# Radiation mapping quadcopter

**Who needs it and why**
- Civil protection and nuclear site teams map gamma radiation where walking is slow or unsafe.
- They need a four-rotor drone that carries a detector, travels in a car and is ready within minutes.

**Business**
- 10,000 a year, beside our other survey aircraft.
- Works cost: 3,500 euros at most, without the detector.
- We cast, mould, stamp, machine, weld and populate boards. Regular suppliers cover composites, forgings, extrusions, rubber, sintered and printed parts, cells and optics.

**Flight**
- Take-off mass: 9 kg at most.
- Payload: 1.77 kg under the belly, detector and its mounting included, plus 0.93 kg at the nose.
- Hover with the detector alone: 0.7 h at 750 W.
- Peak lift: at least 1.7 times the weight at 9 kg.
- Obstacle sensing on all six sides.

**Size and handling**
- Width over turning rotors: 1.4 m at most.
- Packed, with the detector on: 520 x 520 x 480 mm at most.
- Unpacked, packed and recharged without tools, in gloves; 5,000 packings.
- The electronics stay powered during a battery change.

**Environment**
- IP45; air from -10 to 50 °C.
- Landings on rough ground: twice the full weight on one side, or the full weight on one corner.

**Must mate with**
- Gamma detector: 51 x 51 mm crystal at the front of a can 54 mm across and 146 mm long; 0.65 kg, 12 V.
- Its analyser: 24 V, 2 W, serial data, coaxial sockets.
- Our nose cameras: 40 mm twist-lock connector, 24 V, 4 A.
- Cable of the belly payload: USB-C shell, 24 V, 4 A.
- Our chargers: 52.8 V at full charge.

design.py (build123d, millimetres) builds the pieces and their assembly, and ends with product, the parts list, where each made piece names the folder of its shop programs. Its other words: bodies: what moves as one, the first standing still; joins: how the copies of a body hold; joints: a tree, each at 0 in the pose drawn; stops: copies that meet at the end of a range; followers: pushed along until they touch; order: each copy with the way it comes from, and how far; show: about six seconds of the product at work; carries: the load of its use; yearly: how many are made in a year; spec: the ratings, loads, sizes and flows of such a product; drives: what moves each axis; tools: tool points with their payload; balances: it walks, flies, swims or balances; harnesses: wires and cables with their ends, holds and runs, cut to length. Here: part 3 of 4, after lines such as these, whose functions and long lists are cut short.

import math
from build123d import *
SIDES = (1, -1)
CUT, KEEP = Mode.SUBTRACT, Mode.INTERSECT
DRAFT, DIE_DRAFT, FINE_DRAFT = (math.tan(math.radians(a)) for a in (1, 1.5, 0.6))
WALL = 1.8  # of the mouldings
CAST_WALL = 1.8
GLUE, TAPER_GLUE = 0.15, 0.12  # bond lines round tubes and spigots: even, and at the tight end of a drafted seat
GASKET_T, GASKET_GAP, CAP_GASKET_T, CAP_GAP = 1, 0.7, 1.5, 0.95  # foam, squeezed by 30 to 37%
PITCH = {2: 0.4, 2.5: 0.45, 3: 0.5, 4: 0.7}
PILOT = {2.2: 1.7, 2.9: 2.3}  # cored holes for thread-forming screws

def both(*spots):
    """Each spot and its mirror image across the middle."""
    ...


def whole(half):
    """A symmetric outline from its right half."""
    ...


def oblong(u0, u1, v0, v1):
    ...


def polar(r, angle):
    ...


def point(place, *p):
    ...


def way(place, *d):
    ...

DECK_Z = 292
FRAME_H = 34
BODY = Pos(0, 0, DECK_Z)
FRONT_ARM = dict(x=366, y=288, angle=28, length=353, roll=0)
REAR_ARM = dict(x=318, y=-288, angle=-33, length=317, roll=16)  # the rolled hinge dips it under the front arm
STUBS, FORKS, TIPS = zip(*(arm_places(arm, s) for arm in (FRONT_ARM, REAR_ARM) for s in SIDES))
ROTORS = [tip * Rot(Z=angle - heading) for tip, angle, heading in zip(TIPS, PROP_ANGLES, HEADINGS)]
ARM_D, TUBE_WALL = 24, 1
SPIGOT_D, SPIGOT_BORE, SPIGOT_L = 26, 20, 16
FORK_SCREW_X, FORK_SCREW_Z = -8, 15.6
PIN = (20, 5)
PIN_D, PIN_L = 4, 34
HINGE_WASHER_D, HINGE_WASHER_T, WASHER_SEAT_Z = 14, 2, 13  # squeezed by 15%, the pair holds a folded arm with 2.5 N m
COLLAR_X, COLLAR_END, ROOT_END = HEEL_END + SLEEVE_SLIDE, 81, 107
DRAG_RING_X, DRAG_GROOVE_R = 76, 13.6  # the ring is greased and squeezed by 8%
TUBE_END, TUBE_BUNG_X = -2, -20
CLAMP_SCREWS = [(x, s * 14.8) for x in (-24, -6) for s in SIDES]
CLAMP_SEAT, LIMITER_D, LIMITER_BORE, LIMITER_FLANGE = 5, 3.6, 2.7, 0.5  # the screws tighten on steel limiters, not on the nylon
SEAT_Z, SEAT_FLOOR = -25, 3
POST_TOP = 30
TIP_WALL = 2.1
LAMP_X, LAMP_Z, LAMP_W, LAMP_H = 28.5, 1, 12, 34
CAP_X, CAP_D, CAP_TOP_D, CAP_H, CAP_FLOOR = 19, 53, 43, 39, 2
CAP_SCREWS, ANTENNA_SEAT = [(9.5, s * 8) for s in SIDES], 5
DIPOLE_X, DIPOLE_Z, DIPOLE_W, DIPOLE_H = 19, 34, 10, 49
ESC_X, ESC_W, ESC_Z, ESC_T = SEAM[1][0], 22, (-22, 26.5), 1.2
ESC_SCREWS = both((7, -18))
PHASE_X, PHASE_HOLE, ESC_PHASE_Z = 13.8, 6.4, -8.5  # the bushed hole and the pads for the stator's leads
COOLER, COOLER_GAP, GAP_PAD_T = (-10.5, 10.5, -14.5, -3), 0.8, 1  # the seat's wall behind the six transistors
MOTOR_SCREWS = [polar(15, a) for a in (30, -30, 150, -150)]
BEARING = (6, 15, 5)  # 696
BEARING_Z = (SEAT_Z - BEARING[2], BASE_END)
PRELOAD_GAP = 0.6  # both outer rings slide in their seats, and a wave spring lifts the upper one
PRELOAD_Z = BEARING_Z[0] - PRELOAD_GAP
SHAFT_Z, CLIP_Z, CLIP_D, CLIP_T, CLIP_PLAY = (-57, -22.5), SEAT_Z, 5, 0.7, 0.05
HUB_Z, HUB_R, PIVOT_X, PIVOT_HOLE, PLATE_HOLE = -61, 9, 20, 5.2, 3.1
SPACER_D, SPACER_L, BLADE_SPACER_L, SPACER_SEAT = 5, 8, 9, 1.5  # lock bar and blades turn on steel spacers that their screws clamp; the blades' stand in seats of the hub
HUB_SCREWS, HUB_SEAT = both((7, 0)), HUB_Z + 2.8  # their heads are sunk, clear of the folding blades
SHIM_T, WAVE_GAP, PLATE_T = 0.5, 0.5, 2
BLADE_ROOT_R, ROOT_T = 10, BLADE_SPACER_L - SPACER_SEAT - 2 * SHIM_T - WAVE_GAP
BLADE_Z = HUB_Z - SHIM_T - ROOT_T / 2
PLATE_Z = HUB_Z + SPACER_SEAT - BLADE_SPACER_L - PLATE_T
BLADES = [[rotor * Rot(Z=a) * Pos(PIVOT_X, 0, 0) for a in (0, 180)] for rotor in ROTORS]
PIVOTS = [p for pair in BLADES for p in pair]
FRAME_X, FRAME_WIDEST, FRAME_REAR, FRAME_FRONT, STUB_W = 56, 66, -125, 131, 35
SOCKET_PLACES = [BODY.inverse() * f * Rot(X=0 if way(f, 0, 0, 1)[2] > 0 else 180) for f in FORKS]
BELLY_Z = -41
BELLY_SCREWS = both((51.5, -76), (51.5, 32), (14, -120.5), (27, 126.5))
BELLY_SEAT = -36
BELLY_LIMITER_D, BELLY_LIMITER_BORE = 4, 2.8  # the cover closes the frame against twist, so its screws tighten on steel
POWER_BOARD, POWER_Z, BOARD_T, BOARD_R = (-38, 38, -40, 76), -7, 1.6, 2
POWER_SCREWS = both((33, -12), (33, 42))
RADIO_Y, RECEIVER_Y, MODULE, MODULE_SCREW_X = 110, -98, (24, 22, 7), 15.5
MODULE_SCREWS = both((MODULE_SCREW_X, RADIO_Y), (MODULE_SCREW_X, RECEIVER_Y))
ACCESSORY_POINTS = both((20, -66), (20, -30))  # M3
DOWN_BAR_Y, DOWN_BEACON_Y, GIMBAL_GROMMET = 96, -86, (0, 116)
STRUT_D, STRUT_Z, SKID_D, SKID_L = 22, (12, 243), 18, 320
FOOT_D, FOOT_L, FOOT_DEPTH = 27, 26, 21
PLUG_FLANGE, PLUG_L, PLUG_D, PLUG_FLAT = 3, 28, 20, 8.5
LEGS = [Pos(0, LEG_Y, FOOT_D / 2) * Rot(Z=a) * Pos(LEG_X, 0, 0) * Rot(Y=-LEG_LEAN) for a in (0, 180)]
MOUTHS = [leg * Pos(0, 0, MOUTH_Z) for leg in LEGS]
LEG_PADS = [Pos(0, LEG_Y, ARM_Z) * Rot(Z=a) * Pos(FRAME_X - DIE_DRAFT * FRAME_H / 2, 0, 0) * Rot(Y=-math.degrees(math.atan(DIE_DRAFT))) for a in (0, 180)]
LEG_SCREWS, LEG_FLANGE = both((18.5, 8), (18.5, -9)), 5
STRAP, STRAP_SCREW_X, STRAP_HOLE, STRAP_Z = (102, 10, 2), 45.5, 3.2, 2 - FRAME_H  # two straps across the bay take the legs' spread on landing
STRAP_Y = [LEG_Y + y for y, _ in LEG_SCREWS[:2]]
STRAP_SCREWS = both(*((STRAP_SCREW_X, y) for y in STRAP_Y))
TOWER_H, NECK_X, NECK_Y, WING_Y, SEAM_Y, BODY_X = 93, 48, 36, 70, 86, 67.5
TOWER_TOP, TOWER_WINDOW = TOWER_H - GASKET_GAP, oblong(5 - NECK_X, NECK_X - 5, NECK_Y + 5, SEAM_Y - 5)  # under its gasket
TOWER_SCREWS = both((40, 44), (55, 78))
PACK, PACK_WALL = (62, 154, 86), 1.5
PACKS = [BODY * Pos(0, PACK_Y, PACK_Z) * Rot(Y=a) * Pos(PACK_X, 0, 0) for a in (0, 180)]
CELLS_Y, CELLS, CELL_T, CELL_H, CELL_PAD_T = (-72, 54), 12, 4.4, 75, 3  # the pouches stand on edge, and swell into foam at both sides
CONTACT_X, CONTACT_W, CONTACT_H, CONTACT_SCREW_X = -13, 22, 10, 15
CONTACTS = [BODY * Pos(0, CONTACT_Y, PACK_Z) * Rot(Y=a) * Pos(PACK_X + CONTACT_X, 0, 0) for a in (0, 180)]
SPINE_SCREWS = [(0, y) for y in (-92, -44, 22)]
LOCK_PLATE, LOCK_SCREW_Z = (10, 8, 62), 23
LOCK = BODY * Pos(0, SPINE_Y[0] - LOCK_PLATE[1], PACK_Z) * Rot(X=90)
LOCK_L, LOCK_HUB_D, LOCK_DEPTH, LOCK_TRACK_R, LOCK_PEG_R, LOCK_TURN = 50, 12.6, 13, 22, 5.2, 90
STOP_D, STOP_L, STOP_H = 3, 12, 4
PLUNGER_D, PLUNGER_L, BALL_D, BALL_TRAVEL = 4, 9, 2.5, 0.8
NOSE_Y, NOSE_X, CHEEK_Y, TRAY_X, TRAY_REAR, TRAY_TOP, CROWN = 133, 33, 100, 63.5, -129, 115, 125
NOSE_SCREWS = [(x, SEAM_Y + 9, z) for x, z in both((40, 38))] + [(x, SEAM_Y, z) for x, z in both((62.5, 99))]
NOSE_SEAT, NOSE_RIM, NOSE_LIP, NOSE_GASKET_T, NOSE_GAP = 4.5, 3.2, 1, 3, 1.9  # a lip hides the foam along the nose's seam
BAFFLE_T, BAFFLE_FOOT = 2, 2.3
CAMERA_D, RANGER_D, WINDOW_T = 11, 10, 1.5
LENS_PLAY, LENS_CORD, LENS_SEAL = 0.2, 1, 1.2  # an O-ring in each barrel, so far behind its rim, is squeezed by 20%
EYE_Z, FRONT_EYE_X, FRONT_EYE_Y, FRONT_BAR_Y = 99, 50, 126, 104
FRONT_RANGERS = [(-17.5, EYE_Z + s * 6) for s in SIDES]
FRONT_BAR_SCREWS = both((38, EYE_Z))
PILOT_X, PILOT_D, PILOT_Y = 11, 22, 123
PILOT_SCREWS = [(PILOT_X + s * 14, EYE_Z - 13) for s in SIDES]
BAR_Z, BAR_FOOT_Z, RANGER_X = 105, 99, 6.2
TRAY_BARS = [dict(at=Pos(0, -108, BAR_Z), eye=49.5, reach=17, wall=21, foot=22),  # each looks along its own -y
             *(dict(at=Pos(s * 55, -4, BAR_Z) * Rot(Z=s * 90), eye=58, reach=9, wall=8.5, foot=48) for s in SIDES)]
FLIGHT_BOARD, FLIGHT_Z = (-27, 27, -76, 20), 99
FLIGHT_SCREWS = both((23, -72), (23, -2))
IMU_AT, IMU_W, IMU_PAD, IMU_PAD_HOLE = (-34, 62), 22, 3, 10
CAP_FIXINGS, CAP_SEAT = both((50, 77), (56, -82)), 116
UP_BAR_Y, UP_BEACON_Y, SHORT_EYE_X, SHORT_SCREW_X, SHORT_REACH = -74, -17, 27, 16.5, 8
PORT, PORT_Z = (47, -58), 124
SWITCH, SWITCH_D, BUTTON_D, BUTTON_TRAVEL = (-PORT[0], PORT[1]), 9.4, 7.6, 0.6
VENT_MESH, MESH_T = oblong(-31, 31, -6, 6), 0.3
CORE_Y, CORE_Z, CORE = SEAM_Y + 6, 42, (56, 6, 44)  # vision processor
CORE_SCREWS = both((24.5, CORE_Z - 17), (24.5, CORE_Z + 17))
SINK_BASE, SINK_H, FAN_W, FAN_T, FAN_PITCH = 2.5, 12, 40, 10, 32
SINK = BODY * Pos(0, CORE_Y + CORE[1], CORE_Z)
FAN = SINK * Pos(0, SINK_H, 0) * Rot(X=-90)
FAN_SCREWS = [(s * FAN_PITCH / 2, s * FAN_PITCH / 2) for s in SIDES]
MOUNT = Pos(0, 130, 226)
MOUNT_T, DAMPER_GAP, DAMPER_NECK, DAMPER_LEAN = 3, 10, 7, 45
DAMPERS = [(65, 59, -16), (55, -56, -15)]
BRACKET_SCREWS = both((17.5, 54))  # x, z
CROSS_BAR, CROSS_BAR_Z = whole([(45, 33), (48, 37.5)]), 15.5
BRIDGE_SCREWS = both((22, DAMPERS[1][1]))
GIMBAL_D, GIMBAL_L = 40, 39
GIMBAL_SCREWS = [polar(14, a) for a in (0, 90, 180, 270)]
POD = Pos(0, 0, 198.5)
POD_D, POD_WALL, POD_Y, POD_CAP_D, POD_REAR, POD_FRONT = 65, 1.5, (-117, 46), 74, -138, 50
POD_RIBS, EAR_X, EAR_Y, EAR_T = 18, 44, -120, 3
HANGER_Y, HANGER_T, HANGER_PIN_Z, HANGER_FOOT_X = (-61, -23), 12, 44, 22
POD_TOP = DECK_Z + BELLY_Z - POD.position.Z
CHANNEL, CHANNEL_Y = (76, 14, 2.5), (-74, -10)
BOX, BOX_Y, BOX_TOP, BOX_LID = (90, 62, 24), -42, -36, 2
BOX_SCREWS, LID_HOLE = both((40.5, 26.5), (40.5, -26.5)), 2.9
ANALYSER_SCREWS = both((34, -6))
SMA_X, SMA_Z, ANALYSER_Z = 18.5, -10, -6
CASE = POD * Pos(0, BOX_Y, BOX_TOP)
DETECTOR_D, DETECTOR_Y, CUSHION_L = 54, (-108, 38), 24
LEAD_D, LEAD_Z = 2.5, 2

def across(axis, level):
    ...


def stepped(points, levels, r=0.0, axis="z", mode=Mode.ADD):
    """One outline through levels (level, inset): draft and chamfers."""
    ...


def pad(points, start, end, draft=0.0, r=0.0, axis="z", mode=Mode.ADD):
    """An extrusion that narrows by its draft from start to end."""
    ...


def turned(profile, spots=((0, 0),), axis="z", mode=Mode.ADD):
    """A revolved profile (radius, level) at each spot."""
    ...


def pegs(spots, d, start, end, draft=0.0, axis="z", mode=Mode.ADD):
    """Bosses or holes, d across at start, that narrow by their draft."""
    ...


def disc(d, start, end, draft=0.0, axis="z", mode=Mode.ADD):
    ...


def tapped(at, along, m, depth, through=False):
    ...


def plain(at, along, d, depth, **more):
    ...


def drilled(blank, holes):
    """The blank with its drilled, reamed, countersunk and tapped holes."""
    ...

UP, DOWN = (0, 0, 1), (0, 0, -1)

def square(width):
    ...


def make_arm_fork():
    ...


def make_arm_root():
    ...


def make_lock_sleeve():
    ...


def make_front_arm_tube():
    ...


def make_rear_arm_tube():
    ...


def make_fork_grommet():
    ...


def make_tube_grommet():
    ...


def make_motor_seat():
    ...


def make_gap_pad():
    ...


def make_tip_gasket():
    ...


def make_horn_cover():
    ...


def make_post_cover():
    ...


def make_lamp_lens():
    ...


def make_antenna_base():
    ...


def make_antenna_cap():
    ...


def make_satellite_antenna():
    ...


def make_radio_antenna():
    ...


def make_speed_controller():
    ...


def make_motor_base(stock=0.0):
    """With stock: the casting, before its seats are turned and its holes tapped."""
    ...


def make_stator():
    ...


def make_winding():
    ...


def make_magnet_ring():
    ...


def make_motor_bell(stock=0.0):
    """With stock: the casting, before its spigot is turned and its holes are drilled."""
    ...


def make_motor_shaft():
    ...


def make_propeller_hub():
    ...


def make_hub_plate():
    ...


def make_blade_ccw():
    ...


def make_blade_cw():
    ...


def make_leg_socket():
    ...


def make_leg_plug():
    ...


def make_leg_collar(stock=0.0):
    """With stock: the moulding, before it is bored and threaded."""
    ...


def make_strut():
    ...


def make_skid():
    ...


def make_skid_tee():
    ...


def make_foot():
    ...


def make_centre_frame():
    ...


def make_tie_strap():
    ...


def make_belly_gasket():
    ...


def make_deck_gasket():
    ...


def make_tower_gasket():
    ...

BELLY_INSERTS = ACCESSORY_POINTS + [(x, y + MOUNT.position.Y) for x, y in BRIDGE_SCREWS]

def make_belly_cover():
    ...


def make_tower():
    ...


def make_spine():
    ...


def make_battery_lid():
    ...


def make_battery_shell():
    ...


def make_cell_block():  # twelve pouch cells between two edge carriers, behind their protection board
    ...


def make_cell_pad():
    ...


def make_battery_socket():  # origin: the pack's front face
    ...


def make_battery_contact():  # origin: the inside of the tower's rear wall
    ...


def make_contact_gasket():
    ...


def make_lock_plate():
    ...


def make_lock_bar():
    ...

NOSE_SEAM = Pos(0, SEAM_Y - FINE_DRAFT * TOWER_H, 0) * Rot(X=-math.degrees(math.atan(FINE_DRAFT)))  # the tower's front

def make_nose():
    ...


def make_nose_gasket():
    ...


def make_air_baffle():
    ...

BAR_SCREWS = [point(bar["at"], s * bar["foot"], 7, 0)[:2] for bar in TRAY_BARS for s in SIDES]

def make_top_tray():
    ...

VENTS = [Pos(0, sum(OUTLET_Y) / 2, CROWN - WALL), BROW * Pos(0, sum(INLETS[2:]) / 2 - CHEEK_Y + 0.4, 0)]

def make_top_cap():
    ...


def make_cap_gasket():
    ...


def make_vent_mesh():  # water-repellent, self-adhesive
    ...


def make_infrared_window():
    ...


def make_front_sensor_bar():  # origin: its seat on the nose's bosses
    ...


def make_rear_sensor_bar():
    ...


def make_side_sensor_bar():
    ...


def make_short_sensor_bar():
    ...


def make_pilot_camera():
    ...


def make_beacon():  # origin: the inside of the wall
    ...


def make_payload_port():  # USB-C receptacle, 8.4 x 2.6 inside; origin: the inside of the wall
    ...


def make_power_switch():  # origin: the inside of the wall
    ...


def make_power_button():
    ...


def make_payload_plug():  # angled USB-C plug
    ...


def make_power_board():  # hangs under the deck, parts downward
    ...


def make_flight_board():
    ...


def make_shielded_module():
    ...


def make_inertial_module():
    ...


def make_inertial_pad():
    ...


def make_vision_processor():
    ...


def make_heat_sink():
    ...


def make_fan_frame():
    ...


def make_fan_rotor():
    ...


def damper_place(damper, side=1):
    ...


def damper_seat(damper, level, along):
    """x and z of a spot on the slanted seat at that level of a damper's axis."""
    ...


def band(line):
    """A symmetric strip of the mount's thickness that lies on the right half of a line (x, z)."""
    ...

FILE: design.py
def eye_plan(damper, level, root, grow):
    """Seen from above: an arm from the two corners at its root to the eye round a damper."""
    x, y, s = damper_seat(damper, level, 0)[0], damper[1], math.copysign(1, damper[1])
    wide, long = 6 + grow, 7.5 + grow
    return [root[0], (x - wide + 3, y - s * long), (x + wide, y - s * long, 4), (x + wide, y + s * long, 4), (x - wide, y + s * long, 4), (x - wide - 1, y - s * 2), root[1]]


def damper_holes(dampers, level):
    return [plain(point(damper_place(d, s), 0, 0, level), way(damper_place(d, s), *DOWN), DAMPER_NECK, MOUNT_T + 1) for d in dampers for s in SIDES]


UPPER_SEAT, LOWER_SEAT = DAMPER_GAP / 2, -DAMPER_GAP / 2 - MOUNT_T
BRACKET_Y = FRAME_FRONT + 0.04 - MOUNT.position.Y - DIE_DRAFT * (MOUNT.position.Z + BRACKET_SCREWS[0][1] - DECK_Z + FRAME_H)
BRIDGE_Z = DECK_Z + BELLY_Z - MOUNT.position.Z - MOUNT_T
BRACKET_LINE = [(22, BRACKET_SCREWS[0][1] - 4), damper_seat(DAMPERS[0], UPPER_SEAT, -10), damper_seat(DAMPERS[0], UPPER_SEAT, 16)]
BRIDGE_LINE = [(40, BRIDGE_Z), damper_seat(DAMPERS[1], UPPER_SEAT, -18), damper_seat(DAMPERS[1], UPPER_SEAT, 16)]
PLATE_LINES = [[(sum(damper_seat(d, LOWER_SEAT, 0)) + MOUNT_T, -MOUNT_T), damper_seat(d, LOWER_SEAT, 16)] for d in DAMPERS]
BRACKET_HOLES = [*damper_holes(DAMPERS[:1], UPPER_SEAT + MOUNT_T), *(plain((x, BRACKET_Y + 4, z), (0, -1, 0), 3.4, 5) for x, z in BRACKET_SCREWS)]
BRIDGE_HOLES = [*damper_holes(DAMPERS[1:], UPPER_SEAT + MOUNT_T), *(plain((x, y, BRIDGE_Z), UP, 3.4, MOUNT_T + 1) for x, y in BRIDGE_SCREWS)]
PLATE_HOLES = [*damper_holes(DAMPERS, LOWER_SEAT + MOUNT_T), *(plain((x, y, 0), DOWN, 2.9, MOUNT_T + 1) for x, y in GIMBAL_SCREWS)]


def bracket_back(mode=Mode.ADD):
    """What lies behind the bracket's back, which leans as the frame's front does."""
    z, lean = BRACKET_SCREWS[0][1], 20 * DIE_DRAFT
    pad([(-8, z - 20), (BRACKET_Y + lean, z - 20), (BRACKET_Y - lean / 4, z + 5), (-7, z + 5)], -32, 32, axis="x", mode=mode)


def bracket_casting():
    z = BRACKET_SCREWS[0][1]
    with BuildPart() as bracket:
        pad(band(BRACKET_LINE), -5, 80, axis="y")
        pad(whole([(24, z - 4), (21, z + 4)]), -5, 10, axis="y")
        plan = whole(eye_plan(DAMPERS[0], UPPER_SEAT + MOUNT_T / 2, [(26.7, BRACKET_Y - 0.5), (22, BRACKET_Y + 4)], -1))
        stepped(plan, [(-30, -DRAFT * (z + 30)), (z + 5, DRAFT * 5)], mode=KEEP)
        bracket_back(CUT)
        pad(CROSS_BAR, CROSS_BAR_Z, CROSS_BAR_Z + MOUNT_T)
    return bracket.part


def make_nose_bracket():
    return drilled(bracket_casting(), BRACKET_HOLES)


def bridge_casting():
    x, y = damper_seat(DAMPERS[1], UPPER_SEAT + MOUNT_T / 2, 0)[0], DAMPERS[1][1]
    with BuildPart() as bridge:
        pad(band(BRIDGE_LINE), y - 10, y + 10, axis="y")
        pad(whole([(42, y - 5.5), (x - 6, y - 8), (x + 6.5, y - 8, 4), (x + 6.5, y + 8, 4), (x - 6, y + 8), (42, y + 5.5)]), -30, 30, DIE_DRAFT, mode=KEEP)
    return bridge.part


def make_belly_bracket():
    return drilled(bridge_casting(), BRIDGE_HOLES)


def damped_plate_casting():
    level, y = LOWER_SEAT + MOUNT_T / 2, DAMPERS[1][1]
    front, x = eye_plan(DAMPERS[0], level, [(13, 6), (6, 13)], 0.5), damper_seat(DAMPERS[1], level, 0)[0]
    # the rear arms run out and then back, round the view of the lower cameras
    rear = [(x + 6.5, -0.2, 10), (x + 6.5, y - 8, 4), (x - 6.5, y - 8, 4), (x - 6.5, y + 6, 3), (x - 1.5, y + 12, 3), (x - 1.5, -10, 6)]
    with BuildPart() as plate:
        for line, plan in zip(PLATE_LINES, (front, rear)):
            with BuildPart():
                pad(band(line), -80, 80, axis="y")
                pad(whole(plan), -40, 1, DIE_DRAFT, mode=KEEP)
        disc(GIMBAL_D + 4, -MOUNT_T, 0, 2 * DIE_DRAFT)
        disc(14, 0, -MOUNT_T, 2 * DIE_DRAFT, mode=CUT)
    return plate.part


def make_damped_plate():
    return drilled(damped_plate_casting(), PLATE_HOLES)


def make_damper():
    neck, seat, head = DAMPER_NECK / 2, DAMPER_GAP / 2, DAMPER_GAP / 2 + MOUNT_T
    with BuildPart() as damper:
        turned([(2, -head - 2), (4, -head - 2), (5, -head), (neck, -head), (neck, -seat), (5, -seat), (7.2, 0, 6), (5, seat), (neck, seat), (neck, head), (5, head), (4, head + 1.5),
                (1.3, head + 3), (1.1, head + 10), (0, head + 10), (0, head - 1), (1.8, head - 1)])
    return damper.part

def make_gimbal_socket():
    r = GIMBAL_D / 2
    with BuildPart() as socket:
        turned([(0, 0), (r - 2, 0), (r - 2, -22), (r, -23), (r, -GIMBAL_L, 1), (r - 4, -GIMBAL_L), (r - 4, 8 - GIMBAL_L), (0, 8 - GIMBAL_L)])
        pegs([polar(r + 0.8, 20 * k) for k in range(18)], 3, -25, 2 - GIMBAL_L, mode=CUT)
        pegs(GIMBAL_SCREWS, 2.5, 0, -7, mode=CUT)
    return socket.part


# ---- Detector
RAIL_HOLES = [*(plain((x, y, POD_TOP), DOWN, 3.4, 4) for x, y in ACCESSORY_POINTS),
              *(plain((s * CHANNEL[0] / 2, y, HANGER_PIN_Z), (-s, 0, 0), 4.1, 4) for y in HANGER_Y for s in SIDES)]
RAIL_SECTION = whole([(CHANNEL[0] / 2 - CHANNEL[2], POD_TOP - CHANNEL[2]), (CHANNEL[0] / 2 - CHANNEL[2], POD_TOP - CHANNEL[1]), (CHANNEL[0] / 2, POD_TOP - CHANNEL[1]), (CHANNEL[0] / 2, POD_TOP)])


def make_payload_rail():
    with BuildPart() as rail:
        pad(RAIL_SECTION, *CHANNEL_Y, axis="y")
    return drilled(rail.part, RAIL_HOLES)


def hanger_pin_hole(side, mode=Mode.ADD):
    """A short slot: the hanger hangs on its top, and the pin's ball passes below."""
    pad(oblong(-2.1, 2.1, HANGER_PIN_Z - 2.6, HANGER_PIN_Z + 2), side * 20, side * 40, -FINE_DRAFT, 1.9, "x", mode)


def hanger_pilots(mode=Mode.ADD):
    pegs(both((HANGER_FOOT_X, 0)), PILOT[2.9], BOX_TOP, BOX_TOP + 8.5, mode=mode)


def make_hanger():
    half, r, side = HANGER_T / 2, POD_D / 2 + TAPER_GLUE, CHANNEL[0] / 2 - CHANNEL[2] - 0.2
    faces = [(-half, DRAFT * half), (0, 0), (half, DRAFT * half)]
    with BuildPart() as hanger:
        for s in SIDES:
            stepped([(s * 24, 22), (s * 28, 16), (s * side, 33), (s * side, POD_TOP - CHANNEL[2] - 0.1), (s * 24, POD_TOP - CHANNEL[2] - 0.1)], faces, 1, "y")
            stepped([(s * 18.5, BOX_TOP), (s * 25.5, BOX_TOP), (s * 25.5, -22), (s * 18.5, -28)], faces, 1, "y")
            for t in SIDES:
                pad([(s * 26, 24), (s * 28.6, 22), (s * (side - 2), 33.4), (s * (side - 2), HANGER_PIN_Z - 4.5), (s * 26, HANGER_PIN_Z - 4.5)], t * half, t * 1.2, DRAFT, 1, "y", CUT)
        turned([(0, -half), (r + 3.1, -half), (r + 3.2, 0), (r + 3.1, half), (0, half)], axis="y")
        turned([(0, -half), (r + 0.1, -half), (r, 0), (r + 0.1, half), (0, half)], axis="y", mode=CUT)
        for s in SIDES:
            hanger_pin_hole(s, CUT)
        hanger_pilots(CUT)
    return hanger.part


def make_detector_tube():
    with BuildPart() as tube:
        turned(oblong(POD_D / 2 - POD_WALL, POD_D / 2, *POD_Y), axis="y")
    return tube.part


def make_detector_collar():
    r, y0, y1 = POD_D / 2 + TAPER_GLUE, EAR_Y, EAR_Y + 28
    with BuildPart() as collar:
        disc(POD_CAP_D - 2, y0, y1, DRAFT, "y")
        pad(oblong(-EAR_X - 8.6, EAR_X + 8.6, -8.6, 8.6), y0, y1 - 2, DRAFT, 2.5, "y")
        for s in SIDES:
            pad(oblong(s * 37, s * (EAR_X + 6.6), -6.6, 6.6), y1, y0 + 3, DRAFT, 1, "y", CUT)
        pegs(both((EAR_X, 0)), 9.2, y0 + 1, y0 + 8, DRAFT, "y")
        pegs(both((EAR_X, 0)), 5, y0, y0 + 8, axis="y", mode=CUT)
        turned([(0, y0), (r - POD_WALL, y0), (r - POD_WALL, POD_Y[0]), (r, POD_Y[0]), (r + FINE_DRAFT * (y1 - POD_Y[0]), y1), (0, y1)], axis="y", mode=CUT)
    return collar.part


def cap_ribs(start, end):
    with Locations(*(Rot(Y=360 * (k + 0.5) / POD_RIBS) for k in range(POD_RIBS))):
        pad(oblong(POD_CAP_D / 2 - 1.5, POD_CAP_D / 2 + 1.2, -2.6, 2.6), start, end, DRAFT, 1, "y")


def make_rear_cap():
    r, y0, y1 = POD_CAP_D / 2, POD_REAR, EAR_Y
    with BuildPart() as cap:
        turned([(0, y0 + 1), (25, y0 + 1), (26, y0), (r - 3, y0), (r - 0.3, y0 + 2.5), (r, y1), (0, y1)], axis="y")
        cap_ribs(y1, y0 + 4)
        pad(oblong(-EAR_X - 6, EAR_X + 6, -5.5, 5.5), y1, y1 - EAR_T, DRAFT, 4, "y")
        turned([(0, y0 + 3), (r - 4.5, y0 + 3), (r - 3, y0 + 4.5), (r - 2.7, y1), (0, y1)], axis="y", mode=CUT)
        with Locations(*(Rot(Y=60 * k) for k in range(6))):  # ribs that press on the cushion
            pad(oblong(24, r - 2, -0.75, 0.75), y0 + 2, y1, FINE_DRAFT, axis="y")
            pad(oblong(24.2, 30, -0.55, 0.55), y1, y1 + 2, FINE_DRAFT, axis="y")
        disc(14, y0, y0 + 4, axis="y", mode=CUT)
        pegs(both((EAR_X, 0)), 4.3, y1, y1 - EAR_T, axis="y", mode=CUT)
    return cap.part


def make_front_cap():
    r, y0, y1 = POD_CAP_D / 2, POD_FRONT - 22, POD_FRONT
    with BuildPart() as cap:
        turned([(0, y1 - 1), (25, y1 - 1), (26, y1), (r - 3, y1), (r - 0.9, y1 - 2.5), (r - 0.6, y0 + 5), (r, y0 + 4), (r + 0.1, y0), (POD_D / 2 + TAPER_GLUE + 0.2, y0), (POD_D / 2 + TAPER_GLUE, POD_Y[1]), (0, POD_Y[1])], axis="y")
    return cap.part


def make_detector():
    y0, y1 = DETECTOR_Y
    with BuildPart() as detector:
        turned([(0, y0), (DETECTOR_D / 2, y0, 1), (DETECTOR_D / 2, y0 + 28), (DETECTOR_D / 2 - 1, y0 + 29), (DETECTOR_D / 2 - 1, y1 - 56), (DETECTOR_D / 2, y1 - 55), (DETECTOR_D / 2, y1, 1), (0, y1)], axis="y")
    return detector.part


def make_cushion():  # origin: the detector's end
    r, bore = POD_D / 2 - POD_WALL, DETECTOR_D / 2 - 0.6
    with BuildPart() as cushion:
        turned([(20, -10.5), (r, -10.5), (r, CUSHION_L - 10.5), (bore + 0.3, CUSHION_L - 10.5), (bore, 0), (20.2, 0)])
    return cushion.part


CASE_PLAN = oblong(-BOX[0] / 2, BOX[0] / 2, -BOX[1] / 2, BOX[1] / 2)
CASE_SCREWS = both(*((HANGER_FOOT_X, y - BOX_Y) for y in HANGER_Y))
CASE_HOLES = [*(tapped((x, y, -BOX[2]), UP, 2.5, 7) for x, y in BOX_SCREWS), *(tapped((x, y, ANALYSER_Z), UP, 2.5, 7, through=True) for x, y in ANALYSER_SCREWS),
              *(plain((s * SMA_X, -BOX[1] / 2, SMA_Z), (0, 1, 0), 6.5, 3) for s in SIDES), plain((0, BOX[1] / 2, SMA_Z), (0, -1, 0), 8, 3)]


def case_shell(wall=0.0, mode=Mode.ADD):
    stepped(CASE_PLAN, [(-BOX[2], wall), (-wall, wall + DIE_DRAFT * BOX[2])], 3, mode=mode)


def case_casting():
    with BuildPart() as case:
        case_shell()
        with BuildPart(mode=CUT):
            case_shell(CAST_WALL)
            for x, y in BOX_SCREWS:
                pad(oblong(x - math.copysign(2.8, x), 1.2 * x, y - math.copysign(2.8, y), 1.3 * y), -BOX[2] - 1, 0, -DIE_DRAFT, 2.8, mode=CUT)
            pegs(ANALYSER_SCREWS, 6, ANALYSER_Z, 0, -2 * DIE_DRAFT, mode=CUT)
        pegs(CASE_SCREWS, 3.3, -3, 0, mode=CUT)
    return case.part


def make_analyser_box():
    return drilled(case_casting(), CASE_HOLES)


def make_analyser_lid():
    with BuildPart() as lid:
        pad(CASE_PLAN, 0, BOX_LID, r=3)
        pegs(BOX_SCREWS, LID_HOLE, 0, BOX_LID, mode=CUT)
    return lid.part


def make_analyser():  # pulse-height analyser, with an SMA jack for the pulses and a reverse one for the detector's 12 V (1/4-36)
    with BuildPart() as module:
        pad(oblong(-37, 37, -22, 8), ANALYSER_Z, ANALYSER_Z - BOARD_T, r=2)
        pad(oblong(-29, 29, -28, 8), ANALYSER_Z, ANALYSER_Z - 10, r=1)
        pegs(both((SMA_X, SMA_Z)), 6.35, -27, -BOX[1] / 2 - 8, axis="y")
        pegs(ANALYSER_SCREWS, 2.7, ANALYSER_Z, ANALYSER_Z - BOARD_T, mode=CUT)
    return module.part


def make_sma_plug():  # angled; origin: the jack's end, the cable leaves along x
    with BuildPart() as plug:
        with BuildSketch(Plane.XZ.offset(-5)):
            RegularPolygon(4, 6, major_radius=False)
        extrude(amount=8)
        disc(5.5, -2, -8, axis="y")
        pad(square(6.6), -7, -13.6, r=0.6, axis="y")
        pegs([(-10.3, 0)], 4, 0, 8, axis="x")
        disc(6.35, 0, 5, axis="y", mode=CUT)
    return plug.part


def ring_pin(length, grip=0):
    """A pin of 4 mm down from z = 0, with a head, a pull ring folded flat and, past its grip, a sprung ball."""
    with BuildPart() as pin:
        turned([(0, -length), (1.5, -length), (2, 0.5 - length), (2, 0), (3.5, 0), (3.5, 5, 0.8), (0, 5)])
        with Locations((0, -5, 3.5)):
            Torus(6.8, 0.8)
        if grip:
            with Locations((1.4, 0, -grip - 1)):
                Sphere(1)
    return pin.part


# ---- Standard parts
def screw(d, length, head, drive, tip=0.0):
    """Shank down from z = 0 under a head's profile; drive: a hexagon socket across flats, or 0 for a cross recess."""
    top = head[-1][1]
    with BuildPart() as part:
        turned([(0, -length), (0.1 * d if tip else 0.38 * d, -length), (d / 2, (tip or 0.12 * d) - length), *head, (0, top)])
        with BuildSketch(Plane.XY.offset(top)):
            if drive:
                RegularPolygon(drive / 2, 6, major_radius=False)
            else:
                Rectangle(d, 0.22 * d)
                Rectangle(0.22 * d, d)
        extrude(amount=-0.42 * d, mode=CUT)
    return part.part


def cap_screw(d, length):  # ISO 4762
    head, key = {2: (3.8, 1.5), 2.5: (4.5, 2), 3: (5.5, 2.5)}[d]
    return screw(d, length, [(d / 2, 0), (head / 2, 0), (head / 2, 0.9 * d), (0.45 * head, d)], key)


def button_screw(d, length):  # ISO 7380
    head, high, key = {2.5: (4.7, 1.4, 1.5), 3: (5.7, 1.65, 2)}[d]
    return screw(d, length, [(d / 2, 0), (head / 2, 0), (head / 2, 0.15 * high), (0.42 * head, 0.6 * high), (0.22 * head, high)], key)


def sunk_screw(length):  # ISO 10642 M3
    return screw(3, length, [(1.5, -1.86), (3.36, 0)], 2)


def tapping_screw(d, length):
    return screw(d, length, [(d / 2, 0), (0.95 * d, 0), (0.95 * d, 0.48 * d), (0.63 * d, 0.83 * d)], 0, 0.8 * d)


def ring(bore, outside, start, end):
    with BuildPart() as part:
        turned(oblong(bore / 2, outside / 2, start, end))
    return part.part


def dowel(d, length):  # ISO 2338 or 8734
    with BuildPart() as pin:
        disc(d, 0, length)
        chamfer(pin.edges().filter_by(GeomType.CIRCLE), d / 10)
    return pin.part


def make_hinge_pin():  # down from under its head
    r = PIN_D / 2
    with BuildPart() as pin:
        turned([(0, -PIN_L), (r - 0.4, -PIN_L), (r, 1 - PIN_L), (r, 0), (3.2, 0), (3.2, 0.7), (2.6, 1.2), (0, 1.2)])
    return pin.part


def flanged_limiter(d, bore, length):
    under = length - LIMITER_FLANGE
    with BuildPart() as limiter:
        turned([(bore / 2, 0), (d / 2, 0), (d / 2, under), (2.5, under), (2.5, length), (bore / 2, length)])
    return limiter.part


def make_limiter():
    return flanged_limiter(LIMITER_D, LIMITER_BORE, CLAMP_SEAT)


def make_belly_limiter():
    return flanged_limiter(BELLY_LIMITER_D, BELLY_LIMITER_BORE, LIMITER_FLANGE - FRAME_H - BELLY_SEAT)


def make_shaft_clip():  # DIN 6799 5
    with BuildPart() as clip:
        turned(oblong(CLIP_D / 2, 5.5, 0, CLIP_T))
        pad([(0, -1.9), (6, -2.3), (6, 2.3), (0, 1.9)], 0, CLIP_T, mode=CUT)
    return clip.part


def o_ring(bore, cord):
    with BuildPart() as part:
        Torus((bore + cord) / 2, cord / 2)
    return part.part


def grommet(hole, bore, panel):
    r = hole / 2
    with BuildPart() as part:
        turned([(bore / 2, -1.5), (r + 2, -1.5, 1), (r + 2, 0), (r, 0), (r, panel), (r + 2, panel), (r + 2, panel + 1.5, 1), (bore / 2, panel + 1.5)])
    return part.part


def make_cap_grommet():
    with BuildPart() as part:
        add(grommet(14, 10, 2))
        disc(10.4, 0, 2)
        pegs([(0, s * LEAD_Z) for s in SIDES], LEAD_D + 0.1, 0, 2, mode=CUT)
    return part.part


def make_lead_grommet():  # stands on the motor's base, and keeps the leads off the edges of its slot too
    return ring(4.5, PHASE_HOLE + 0.3, -SEAT_FLOOR, 1)


def make_plunger_body():  # ball plunger M4 x 9
    r, bore = PLUNGER_D / 2, BALL_D / 2 + 0.05
    with BuildPart() as body:
        turned([(0, -PLUNGER_L), (r - 0.3, -PLUNGER_L), (r, 0.3 - PLUNGER_L), (r, -0.3), (r - 0.3, 0), (bore - 0.09, 0), (bore - 0.09, -0.1), (bore, -0.1), (bore, -6), (0, -6)])
        pad(oblong(-3, 3, -0.3, 0.3), -PLUNGER_L, 0.8 - PLUNGER_L, mode=CUT)
    return body.part


def make_plunger_ball():
    with BuildPart() as ball:
        with Locations((0, 0, BALL_TRAVEL - BALL_D / 2)):
            Sphere(BALL_D / 2)
    return ball.part


def on(places, piece, *offsets):
    """A copy of the piece at each offset of each place."""
    return [place * offset * piece for place in places for offset in offsets or [Pos()]]


def heads(spots, level, toward="+z"):
    """Places at spots across an axis, with their z toward that side."""
    turn = {"+x": Rot(Y=90), "-x": Rot(Y=-90), "+y": Rot(X=-90), "-y": Rot(X=90), "+z": Rot(), "-z": Rot(X=180)}[toward]
    return [Pos(across(toward[1], level).from_local_coords(tuple(spot))) * turn for spot in spots]


MIDDLE = [(0, 0)]
HINGES = [f * Pos(*PIN) * Rot(X=0 if way(f, *UP)[2] > 0 else 180) for f in FORKS]
POWER = BODY * Pos(0, 0, POWER_Z) * Rot(Y=180)
FLIGHT = BODY * Pos(0, 0, FLIGHT_Z)
RADIO, RECEIVER = (BODY * Pos(0, y, POWER_Z) * Rot(Y=180) for y in (RADIO_Y, RECEIVER_Y))
SHORT_BARS = [BODY * Pos(0, UP_BAR_Y, CROWN - SHORT_REACH), BODY * Pos(0, DOWN_BAR_Y, BELLY_Z + SHORT_REACH) * Rot(Y=180)]
BEACONS = [BODY * Pos(0, UP_BEACON_Y, CROWN - WALL), BODY * Pos(0, DOWN_BEACON_Y, BELLY_Z + WALL) * Rot(Y=180)]
SMA_PLUGS = [CASE * Pos(x, -BOX[1] / 2 - 8, SMA_Z) * Rot(Y=droop) for x, droop in ((SMA_X, 0), (-SMA_X, 22))]
WINDOWS = [*(BODY * p for p in heads(FRONT_RANGERS, NOSE_Y + 1 - WINDOW_T, "+y")),
           *(BODY * bar["at"] * p for bar in TRAY_BARS for p in heads(both((RANGER_X, 0)), WINDOW_T - bar["wall"], "-y")),
           *(bar * p for bar in SHORT_BARS for p in heads(both((RANGER_X, 0)), SHORT_REACH - WINDOW_T))]
LENS_SEALS = [*(BODY * p for p in heads(both((FRONT_EYE_X, EYE_Z)), FRONT_EYE_Y - LENS_SEAL, "+y")),
              *(BODY * bar["at"] * p for bar in TRAY_BARS for p in heads(both((bar["eye"], 0)), LENS_SEAL - bar["reach"], "-y")),
              *(bar * p for bar in SHORT_BARS for p in heads(both((SHORT_EYE_X, 0)), SHORT_REACH - LENS_SEAL))]
POWER_SWITCH = BODY * Pos(*SWITCH, PORT_Z - WALL)

if __name__ == "__main__":
    small_tapper, tapper = tapping_screw(2.2, 6.5), tapping_screw(2.9, 9.5)
    shim, wave_washer, spacer, insert = ring(PIVOT_HOLE, 16, 0, SHIM_T), ring(PIVOT_HOLE, 9, 0, WAVE_GAP), ring(3.1, SPACER_D, 0, SPACER_L), ring(3, 4, -5, 0)
    assembly = Compound(children=[
        BODY * make_centre_frame(),  # Centre frame-1
        BODY * make_belly_cover(),  # Belly cover-1
        BODY * make_tower(),  # Tower-1
        BODY * make_spine(),  # Spine-1
        BODY * make_nose(),  # Nose-1
        BODY * make_top_tray(),  # Top tray-1
        BODY * make_top_cap(),  # Top cap-1
        *on([BODY], make_belly_limiter(), *heads(BELLY_SCREWS, -FRAME_H, "-z")),  # Belly limiter
        *on([BODY], cap_screw(2.5, 8), *heads(BELLY_SCREWS, BELLY_SEAT - LIMITER_FLANGE, "-z")),  # Belly screw
        *on([BODY], insert, *heads(BELLY_INSERTS, BELLY_Z, "-z")),  # Belly insert
        *on([BODY], tapper, *heads(TOWER_SCREWS + SPINE_SCREWS, -CAST_WALL, "-z")),  # Deck screw
        *on([BODY], tapper, *heads(SPINE_SCREWS, TOWER_H + WALL)),  # Tray screw
        *on([BODY], tapping_screw(2.9, 13), *(Pos(x, y + NOSE_SEAT, z) * Rot(X=-90) for x, y, z in NOSE_SCREWS)),  # Nose screw
        *on([BODY], tapper, *heads(CAP_FIXINGS, CAP_SEAT)),  # Cap screw
        POWER * make_power_board(),  # Power board-1
        FLIGHT * make_flight_board(),  # Flight board-1
        RADIO * make_shielded_module(),  # Radio module-1
        RECEIVER * make_shielded_module(),  # Satellite receiver-1
        *on([BODY], cap_screw(2.5, 5), *heads(POWER_SCREWS + MODULE_SCREWS, POWER_Z - BOARD_T, "-z")),  # Bay screw
        *on([BODY], make_tie_strap(), *(Pos(0, y, STRAP_Z - STRAP[2]) for y in STRAP_Y)),  # Tie strap
        *on([BODY], button_screw(3, 8), *heads(STRAP_SCREWS, STRAP_Z - STRAP[2], "-z")),  # Strap screw
        BODY * Pos(0, 0, -FRAME_H - GASKET_T) * make_belly_gasket(),  # Belly gasket-1
        BODY * make_deck_gasket(),  # Deck gasket-1
        BODY * Pos(0, 0, TOWER_TOP) * make_tower_gasket(),  # Tower gasket-1
        BODY * Pos(0, 0, TRAY_TOP + CAP_GAP - CAP_GASKET_T) * make_cap_gasket(),  # Cap gasket-1
        BODY * NOSE_SEAM * across("y", NOSE_GAP).location * make_nose_gasket(),  # Nose gasket-1
        BODY * across("y", CORE_Y + CORE[1] + SINK_H + BAFFLE_T).location * make_air_baffle(),  # Air baffle-1
        *on(LENS_SEALS, o_ring(9.5, LENS_CORD)),  # Lens seal
        BODY * heads([(PILOT_X, EYE_Z)], NOSE_Y + 2 - LENS_SEAL, "+y")[0] * o_ring(20.5, LENS_CORD),  # Pilot camera seal-1
        *on([BODY * vent for vent in VENTS], make_vent_mesh(), Pos(0, 0, -MESH_T)),  # Vent mesh
        *on([FLIGHT], tapping_screw(2.2, 6), *heads(FLIGHT_SCREWS, BOARD_T)),  # Flight board screw
        BODY * Pos(*IMU_AT, TOWER_H + WALL) * make_inertial_pad(),  # Inertial pad-1
        BODY * Pos(*IMU_AT, TOWER_H + WALL + IMU_PAD) * make_inertial_module(),  # Inertial module-1
        SINK * make_vision_processor(),  # Vision processor-1
        SINK * make_heat_sink(),  # Heat sink-1
        *on([BODY], tapping_screw(2.2, 13), *heads(CORE_SCREWS, CORE_Y + CORE[1] + SINK_BASE, "+y")),  # Heat sink screw
        FAN * make_fan_frame(),  # Fan frame-1
        FAN * make_fan_rotor(),  # Fan rotor-1
        *on([FAN], button_screw(3, 16), *heads(FAN_SCREWS, FAN_T)),  # Fan screw
        BODY * Pos(0, FRONT_BAR_Y, EYE_Z) * make_front_sensor_bar(),  # Front sensor bar-1
        BODY * Pos(PILOT_X, PILOT_Y, EYE_Z) * make_pilot_camera(),  # Pilot camera-1
        BODY * TRAY_BARS[0]["at"] * make_rear_sensor_bar(),  # Rear sensor bar-1
        *on([BODY * bar["at"] for bar in TRAY_BARS[1:]], make_side_sensor_bar()),  # Side sensor bar
        *on(SHORT_BARS, make_short_sensor_bar()),  # Short sensor bar
        *on(WINDOWS, make_infrared_window()),  # Infrared window
        *on([BODY], small_tapper, *heads(PILOT_SCREWS, PILOT_Y - 2, "-y")),  # Camera screw
        *on([BODY], tapping_screw(2.2, 9.5), *heads(FRONT_BAR_SCREWS, FRONT_BAR_Y - 3, "-y")),  # Front bar screw
        *on([BODY], small_tapper, *heads(BAR_SCREWS, BAR_FOOT_Z + 2)),  # Tray bar screw
        *on(SHORT_BARS, small_tapper, *heads(both((SHORT_SCREW_X, 0)), -2, "-z")),  # Short bar screw
        *on(BEACONS, make_beacon()),  # Beacon
        BODY * Pos(*PORT, PORT_Z - WALL) * make_payload_port(),  # Payload port-1
        BODY * Pos(*PORT, PORT_Z) * make_payload_plug(),  # Payload plug-1
        POWER_SWITCH * make_power_switch(),  # Power switch-1
        POWER_SWITCH * make_power_button(),  # Power button-1
        *on(PACKS, make_battery_shell()),  # Battery shell
        *on(PACKS, make_battery_lid()),  # Battery lid
        *on(PACKS, make_cell_block()),  # Cell block
        *on(PACKS, make_cell_pad(), *(across("x", x).location for x in (CELLS * CELL_T / 2, -CELLS * CELL_T / 2 - CELL_PAD_T))),  # Cell pad
        *on(PACKS, make_battery_socket(), Pos(CONTACT_X, PACK[1] / 2, 0)),  # Battery socket
        *on(CONTACTS, make_battery_contact()),  # Battery contact
        *on(CONTACTS, button_screw(2.5, 6), *heads(both((CONTACT_SCREW_X, 0)), -WALL, "-y")),  # Contact screw
        *on(CONTACTS, make_contact_gasket(), across("y", -WALL).location),  # Contact gasket
        LOCK * make_lock_plate(),  # Lock plate-1
        LOCK * Pos(0, 0, 0.05) * make_lock_bar(),  # Lock bar-1
        LOCK * spacer,  # Lock spacer-1
        LOCK * Pos(0, 0, SPACER_L - WAVE_GAP) * wave_washer,  # Lock spring-1
        LOCK * Pos(0, 0, SPACER_L) * ring(3.2, 9, 0, 0.8),  # Lock bar washer-1
        LOCK * Pos(0, 0, SPACER_L + 0.8) * cap_screw(3, 16),  # Lock bar screw-1
        LOCK * Pos(0, -LOCK_PEG_R, STOP_H - STOP_L) * dowel(STOP_D, STOP_L),  # Lock stop pin-1
        LOCK * Pos(0, LOCK_PEG_R, 0) * make_plunger_body(),  # Ball plunger body-1
        LOCK * Pos(0, LOCK_PEG_R, 0) * make_plunger_ball(),  # Ball plunger ball-1
        *on([LOCK], insert, *heads([(0, s * LOCK_SCREW_Z) for s in SIDES], -LOCK_PLATE[1])),  # Spine insert
        *on([LOCK], sunk_screw(14), *heads([(0, s * LOCK_SCREW_Z) for s in SIDES], -0.04)),  # Lock plate screw
        *on(FORKS, make_arm_fork()),  # Arm fork
        *on([BODY * p for p in SOCKET_PLACES], button_screw(3, 6), Pos(FORK_SCREW_X, 0, FORK_SCREW_Z)),  # Fork screw
        *on(HINGES, make_hinge_pin(), Pos(0, 0, PIN_L / 2)),  # Hinge pin
        *on(FORKS, ring(4.3, HINGE_WASHER_D, -HINGE_WASHER_T, 0), *heads([PIN], WASHER_SEAT_Z), *heads([PIN], -WASHER_SEAT_Z, "-z")),  # Friction washer
        *on(FORKS, make_fork_grommet(), across("x", -SPIGOT_L).location),  # Fork grommet
        *on(TIPS, make_tube_grommet(), across("x", TUBE_BUNG_X).location),  # Tube grommet
        *on(TIPS, make_lead_grommet(), Pos(PHASE_X, 0, SEAT_Z + SEAT_FLOOR)),  # Lead grommet
        *on(FORKS, make_arm_root()),  # Arm root
        *on(FORKS, o_ring(27, 2), *heads(MIDDLE, DRAG_RING_X, "+x")),  # Drag ring
        *on(FORKS, make_lock_sleeve()),  # Lock sleeve
        *on(TIPS[:2], make_front_arm_tube()),  # Front arm tube
        *on(TIPS[2:], make_rear_arm_tube()),  # Rear arm tube
        *on(TIPS, make_motor_seat()),  # Motor seat
        *on(TIPS[:2], make_horn_cover()),  # Horn cover
        *on(TIPS[2:], make_post_cover()),  # Post cover
        *on(TIPS, make_tip_gasket()),  # Tip gasket
        *on(TIPS, make_limiter(), *heads(CLAMP_SCREWS, 0)),  # Compression limiter
        *on(TIPS, cap_screw(2.5, 12), *heads(CLAMP_SCREWS, CLAMP_SEAT)),  # Clamp screw
        *on(TIPS, make_lamp_lens(), Pos(0, 0, LAMP_Z) * across("x", LAMP_X).location),  # Lamp lens
        *on(TIPS, make_gap_pad(), across("x", ESC_X - GAP_PAD_T).location),  # Thermal pad
        *on(TIPS, make_speed_controller(), across("x", ESC_X).location),  # Speed controller
        *on(TIPS, cap_screw(2, 4), *heads(ESC_SCREWS, ESC_X + ESC_T, "+x")),  # Controller screw
        *on(TIPS[:2], make_radio_antenna(), Pos(DIPOLE_X, 0, DIPOLE_Z)),  # Radio antenna
        *on(TIPS[2:], make_antenna_base(), Pos(CAP_X, 0, POST_TOP)),  # Antenna base
        *on(TIPS[2:], small_tapper, *heads(CAP_SCREWS, POST_TOP - TIP_WALL, "-z")),  # Antenna screw
        *on(TIPS[2:], make_satellite_antenna(), Pos(CAP_X, 0, POST_TOP + ANTENNA_SEAT)),  # Satellite antenna
        *on(TIPS[2:], make_antenna_cap(), Pos(CAP_X, 0, POST_TOP)),  # Antenna cap
        *on(TIPS, make_motor_base()),  # Motor base
        *on(TIPS, button_screw(3, 8), *heads(MOTOR_SCREWS, SEAT_Z + SEAT_FLOOR)),  # Motor screw
        *on(TIPS, make_stator()),  # Stator
        *on(TIPS, make_winding()),  # Stator winding
        *on(TIPS, ring(12.4, 14.8, 0, PRELOAD_GAP), Pos(0, 0, PRELOAD_Z)),  # Bearing spring
        *on(TIPS, ring(9, BEARING[1], 0, BEARING[2]), *(Pos(0, 0, z) for z in BEARING_Z)),  # Bearing outer ring
        *on(ROTORS, ring(BEARING[0], 8.9, 0, BEARING[2]), *(Pos(0, 0, z) for z in BEARING_Z)),  # Bearing inner ring
        *on(ROTORS, make_motor_shaft()),  # Motor shaft
        *on(ROTORS, make_shaft_clip(), Pos(0, 0, CLIP_Z)),  # Shaft clip
        *on(ROTORS, make_motor_bell()),  # Motor bell
        *on(ROTORS, make_magnet_ring()),  # Magnet ring
        *on(ROTORS, make_propeller_hub()),  # Propeller hub
        *on(ROTORS, cap_screw(3, 10), *heads(HUB_SCREWS, HUB_SEAT, "-z")),  # Hub screw
        *on(ROTORS, make_hub_plate(), Pos(0, 0, PLATE_Z)),  # Hub plate
        *on(BLADES[0] + BLADES[3], make_blade_ccw(), Pos(0, 0, BLADE_Z)),  # Blade CCW
        *on(BLADES[1] + BLADES[2], make_blade_cw(), Pos(0, 0, BLADE_Z)),  # Blade CW
        *on(PIVOTS, shim, Pos(0, 0, HUB_Z - SHIM_T), Pos(0, 0, BLADE_Z - ROOT_T / 2 - SHIM_T)),  # Blade washer
        *on(PIVOTS, wave_washer, Pos(0, 0, PLATE_Z + PLATE_T)),  # Blade spring
        *on(PIVOTS, ring(3.1, SPACER_D, 0, BLADE_SPACER_L), Pos(0, 0, PLATE_Z + PLATE_T)),  # Blade spacer
        *on(PIVOTS, cap_screw(3, 16), *heads(MIDDLE, PLATE_Z, "-z")),  # Blade screw

        *on(MOUTHS, make_leg_socket()),  # Leg socket
        *on(LEG_PADS, cap_screw(3, 10), *heads(LEG_SCREWS, LEG_FLANGE, "+x")),  # Leg screw
        *on(MOUTHS, make_leg_plug()),  # Leg plug
        *on(MOUTHS, make_leg_collar()),  # Leg collar
        *on(MOUTHS, o_ring(24, 1.5), Pos(0, 0, -PLUG_FLANGE / 2)),  # Collar drag ring
        *on(LEGS, make_strut()),  # Strut
        *on(LEGS, make_skid_tee()),  # Skid tee
        *on(LEGS, make_skid()),  # Skid
        *on(LEGS, make_foot(), *heads(MIDDLE, SKID_L / 2 - FOOT_DEPTH, "+y"), *heads(MIDDLE, FOOT_DEPTH - SKID_L / 2, "-y")),  # Foot
        MOUNT * make_nose_bracket(),  # Nose bracket-1
        MOUNT * make_belly_bracket(),  # Belly bracket-1
        *on([MOUNT], button_screw(3, 8), *heads(BRACKET_SCREWS, BRACKET_Y + 4, "+y"), *heads(BRIDGE_SCREWS, BRIDGE_Z, "-z")),  # Bracket screw
        *on([MOUNT], make_damper(), *(damper_place(d, s) for d in DAMPERS for s in SIDES)),  # Damper
        MOUNT * make_damped_plate(),  # Damped plate-1
        MOUNT * Pos(0, 0, -MOUNT_T) * make_gimbal_socket(),  # Gimbal socket-1
        *on([MOUNT], button_screw(2.5, 8), *heads(GIMBAL_SCREWS, 0)),  # Gimbal screw
        BODY * Pos(*GIMBAL_GROMMET, BELLY_Z) * grommet(8, 5, WALL),  # Grommet-1
        POD * make_payload_rail(),  # Payload rail-1
        *on([POD], button_screw(3, 8), *heads(ACCESSORY_POINTS, POD_TOP - CHANNEL[2], "-z")),  # Rail screw
        *on([POD], make_hanger(), *(Pos(0, y, 0) for y in HANGER_Y)),  # Hanger
        *on([POD], ring_pin(CHANNEL[0] + 6, CHANNEL[0]), *(Pos(s * CHANNEL[0] / 2, y, HANGER_PIN_Z) * Rot(Z=90 - 90 * s) * Rot(Y=90) for s, y in zip(SIDES, HANGER_Y))),  # Ring pin
        POD * make_detector_tube(),  # Detector tube-1
        POD * make_detector_collar(),  # Detector collar-1
        *on([POD], ring(4, 5, -6, 0), *heads(both((EAR_X, 0)), EAR_Y, "-y")),  # Collar insert
        POD * make_rear_cap(),  # Rear cap-1
        POD * make_front_cap(),  # Front cap-1
        *on([POD], ring_pin(10), *(Pos(s * EAR_X, EAR_Y - EAR_T, 0) * Rot(X=90) * Rot(Z=s * 45) for s in SIDES)),  # Ring screw
        POD * make_detector(),  # Scintillation detector-1
        *on([POD], make_cushion(), *heads(MIDDLE, DETECTOR_Y[1], "-y"), *heads(MIDDLE, DETECTOR_Y[0], "+y")),  # Cushion
        POD * Pos(0, POD_REAR + 1, 0) * Rot(X=-90) * make_cap_grommet(),  # Cap grommet-1
        CASE * make_analyser_box(),  # Analyser box-1
        CASE * Pos(0, 0, -BOX[2] - BOX_LID) * make_analyser_lid(),  # Analyser lid-1
        CASE * make_analyser(),  # Analyser-1
        CASE * Pos(0, BOX[1] / 2 - 0.37, SMA_Z) * Rot(X=90) * grommet(8, 5, WALL),  # Grommet-2
        *on([CASE], tapper, *heads(CASE_SCREWS, -CAST_WALL, "-z")),  # Box screw
        *on([CASE], cap_screw(2.5, 6), *heads(ANALYSER_SCREWS, ANALYSER_Z - BOARD_T, "-z")),  # Analyser screw
        *on([CASE], button_screw(2.5, 8), *heads(BOX_SCREWS, -BOX[2] - BOX_LID, "-z")),  # Lid screw
        SMA_PLUGS[0] * make_sma_plug(),  # Supply plug-1
        SMA_PLUGS[1] * make_sma_plug(),  # SMA plug-1
    ])


GREY, BLACK, PAINT, DARK_PAINT = "#4a4a4f plastic", "#232326 plastic", "#4a4a4f paint", "#232326 paint"


def made(material, finish, *names):
    return {name: {"folder": name.lower().replace(" ", "_"), "material": material, "finish": finish} for name in names}


def unit(name, material, finish, grams, *threads):
    return {"bought": name, "material": material, "finish": finish, "grams": grams, **({"threads": list(threads)} if threads else {})}


def thread(d, start, end, male=False, pitch=None):
    return {"male": male, "d": d, "pitch": pitch or PITCH[d], "from": list(start), "to": list(end)}


def carbon(d, length, ends=""):
    return unit(f"roll-wrapped carbon fibre tube {d} x {d - 2 * TUBE_WALL}, {length} long{ends}", "carbon fibre epoxy", "#2e2e31 plastic", round(0.00155 * math.pi * (d - TUBE_WALL) * TUBE_WALL * length))


def standard(size, *names, finish="blackened steel"):
    return {name: {"bought": size, "finish": finish} for name in names}


MOTOR_KIT = "frameless outrunner motor 6009, 110 KV, 52.8 V, 17 A, 24 teeth and 28 poles"
SENSOR_BAR = "stereo depth module with its own depth processor and infrared ranger, 5 V 1 W, ranges over CAN, baseline "
WAVE_SPRING = unit("wave spring washer 5.2 x 9 x 0.15, free height 1.2, 40 N/mm", "stainless spring steel", "stainless steel", 0.06)
PLUNGER, FAN_UNIT = "ball plunger M4 x 9, slot, steel, heavy spring, 12 to 18 N", "axial fan 40 x 40 x 10, 5 V, 11 m3/h"
PUSH_BUTTON = "sealed momentary push button switch with leads, IP67, 60 V 50 mA"
PIECES = {
    **made("magnesium AZ91D", PAINT, "Centre frame", "Arm fork", "Arm root"),
    **made("magnesium AZ91D", DARK_PAINT, "Motor seat", "Leg socket", "Nose bracket", "Belly bracket", "Damped plate", "Analyser box"),
    **made("aluminium A380", DARK_PAINT, "Motor base", "Motor bell", "Propeller hub"),  # hot, or holding the blades
    **made("PC-ABS", GREY, "Nose", "Top tray", "Top cap", "Tower"),
    **made("PC-ABS V0", "#38373c plastic", "Battery shell", "Battery lid"),
    **made("PA6-GF30", GREY, "Belly cover", "Spine", "Blade CCW", "Blade CW"),
    **made("PA6-GF30", BLACK, "Lock bar", "Lock sleeve", "Horn cover", "Post cover", "Leg plug", "Leg collar", "Skid tee", "Hanger", "Detector collar"),
    **made("ASA", BLACK, "Antenna base", "Antenna cap"),
    **made("ASA", "#3d414b plastic", "Rear cap", "Front cap"),
    **made("PC", "clear", "Lamp lens"),
    **made("PC", "#5a0f22 plastic", "Infrared window"),
    **made("rubber EPDM", "black rubber", "Foot", "Fork grommet", "Tube grommet"),
    **made("silicone", "black rubber", "Damper", "Tip gasket", "Contact gasket"),
    **made("foam", "dark grey foam", "Cushion", "Inertial pad", "Belly gasket", "Deck gasket", "Tower gasket", "Cap gasket", "Nose gasket", "Air baffle", "Cell pad"),
    **made("fabric", "black fabric", "Vent mesh"),
    **made("aluminium 6063-T6", "aluminium", "Heat sink"),
    **made("aluminium 6063-T6", DARK_PAINT, "Payload rail", "Detector tube"),
    **made("aluminium 6061-T6", PAINT, "Lock plate"),
    **made("aluminium 5052-H32", "aluminium", "Hub plate", "Tie strap"),
    **made("aluminium 5052-H32", DARK_PAINT, "Analyser lid"),
    **made("stainless steel 420", "stainless steel", "Motor shaft"),
    **made("FR4", "green plastic", "Power board", "Flight board", "Speed controller"),
    "Front arm tube": carbon(ARM_D, FRONT_ARM["length"] + TUBE_END - COLLAR_END, ", notched and drilled"),
    "Rear arm tube": carbon(ARM_D, REAR_ARM["length"] + TUBE_END - COLLAR_END, ", notched and drilled"),
    "Strut": carbon(STRUT_D, STRUT_Z[1] - STRUT_Z[0]),
    "Skid": carbon(SKID_D, SKID_L),
    "Stator": unit(MOTOR_KIT, "electrical steel", "#3f7a4a paint", 72),
    "Stator winding": unit(MOTOR_KIT, "copper", "copper", 48),
    "Magnet ring": unit(MOTOR_KIT, "steel with neodymium magnets", "blackened steel", 54),
    "Bearing outer ring": {"bought": "BEARING 696"},
    "Bearing inner ring": {"bought": "BEARING 696"},
    "Cell block": unit("lithium polymer battery 12S, 52.8 V, 5935 mAh, with protection board, precharging output switch and its button input, thermistor, heater and gauge", "lithium polymer cells", "aluminium", 1230),
    "Battery socket": unit("blade battery socket, 5 ways, 60 V 40 A", "PA6 and plated copper", "black plastic", 6),
    "Battery contact": unit("blade battery plug with flange, 5 ways, 60 V 40 A", "PA6 and plated copper", "black plastic", 8, *(thread(2.5, (x, 0, 0), (x, 5, 0)) for x, in both((CONTACT_SCREW_X,)))),
    "Front sensor bar": unit(SENSOR_BAR + "100", "magnesium and glass", "black plastic", 24),
    "Rear sensor bar": unit(SENSOR_BAR + "99", "magnesium and glass", "black plastic", 18),
    "Side sensor bar": unit(SENSOR_BAR + "116", "magnesium and glass", "black plastic", 15),
    "Short sensor bar": unit(SENSOR_BAR + "54", "magnesium and glass", "black plastic", 9),
    "Pilot camera": unit("USB camera module, 145 degrees, 5 V 1 W", "aluminium and glass", "black plastic", 18),
    "Beacon": unit("LED strobe beacon, 5 V 1 W", "PC", "#c9bd78 plastic", 3),
    "Radio module": unit("video and control radio module 2.4 and 5.8 GHz, 5 V 3 W, CAN, two Ethernet ports, two U.FL sockets", "FR4 under a steel shield", "nickel", 10),
    "Satellite receiver": unit("RTK GNSS receiver module with compass, 5 V 1 W, two U.FL sockets", "FR4 under a steel shield", "nickel", 10),
    "Radio antenna": unit("printed dipole antenna 2.4 and 5.8 GHz with U.FL lead", "FR4", "black plastic", 1),
    "Satellite antenna": unit("helical GNSS antenna L1 L2 with U.FL lead", "FR4", "green plastic", 12),
    "Inertial module": unit("dual inertial sensor module with barometers, 5 V 0.5 W, UART", "aluminium", "aluminium", 12),
    "Vision processor": unit("vision processor and video encoder module, 24 V 8 W, USB, Ethernet, terminated CAN", "FR4 under an aluminium spreader", "aluminium", 30),
    "Fan frame": unit(FAN_UNIT, "pbt, glass-filled", "black plastic", 10),
    "Fan rotor": unit(FAN_UNIT, "pbt, glass-filled, on a steel ring magnet", "dark grey plastic", 7),
    "Payload port": unit("sealed USB-C panel socket, 24 V 4 A", "PA6 and steel", "black plastic", 3),
    "Payload plug": unit("angled USB-C plug with identifying resistor, moulded on its cable", "TPE", "black plastic", 4),
    "Power switch": unit(PUSH_BUTTON, "PA6 and brass", "black plastic", 1.8),
    "Power button": unit(PUSH_BUTTON, "PA6", "black plastic", 0.24),
    "Gimbal socket": unit("twist-lock gimbal connector, 24 V 4 A and Ethernet", "aluminium and PA6", "black plastic", 50, *(thread(2.5, (x, y, 0), (x, y, -7)) for x, y in GIMBAL_SCREWS)),
    "Scintillation detector": unit("NaI(Tl) scintillation detector 51 x 51 with photomultiplier and potted high-voltage base, 12 V 0.3 W", "aluminium can", "aluminium", 650),
    "Analyser": unit("multichannel analyser module, 24 V 2 W, RS-485, SMA input and current-limited 12 V on a reverse-polarity SMA jack", "FR4 under a brass shield", "brass", 45,
                     *(thread(6.35, (x, -BOX[1] / 2 - 1, z), (x, -BOX[1] / 2 - 8, z), True, 0.706) for x, z in both((SMA_X, SMA_Z)))),
    "SMA plug": unit("angled SMA plug for RG316", "brass", "gold", 5, thread(6.35, (0, 0, 0), (0, 5, 0), pitch=0.706)),
    "Supply plug": unit("angled reverse-polarity SMA plug for RG316", "brass", "gold", 5, thread(6.35, (0, 0, 0), (0, 5, 0), pitch=0.706)),
    "Ring pin": unit("detent pin 4 x 76 with ring, stainless", "stainless steel", "stainless steel", 10),
    "Ring screw": unit("thumb screw M4 x 10 with folding ring, stainless", "stainless steel", "stainless steel", 3, thread(4, (0, 0, 0), (0, 0, -10), male=True)),
    "Lead grommet": unit("silicone sleeve grommet 4.5 x 6.7 x 4", "silicone", "black rubber", 0.08),
    "Grommet": unit("rubber grommet for an 8 mm hole, 8 x 5, 1.8 mm panel", "rubber", "black rubber", 0.4),
    "Cap grommet": unit("rubber grommet for a 14 mm hole, with a web for two 2.5 mm cables, 2 mm panel", "rubber", "black rubber", 1),
    "Ball plunger body": unit(PLUNGER, "mild steel", "blackened steel", 0.62, thread(PLUNGER_D, (0, 0, -PLUNGER_L), (0, 0, 0), male=True)),
    "Ball plunger ball": unit(PLUNGER, "hardened steel", "hardened steel", 0.064),
    "Lock spacer": unit("spacer sleeve 3.1 x 5 x 8, stainless", "stainless steel", "stainless steel", 0.76),
    "Blade spacer": unit("spacer sleeve 3.1 x 5 x 9, stainless", "stainless steel", "stainless steel", 0.86),
    "Lock bar washer": unit("washer ISO 7093, 3.2 x 9 x 0.8", "stainless steel", "stainless steel", 0.35),
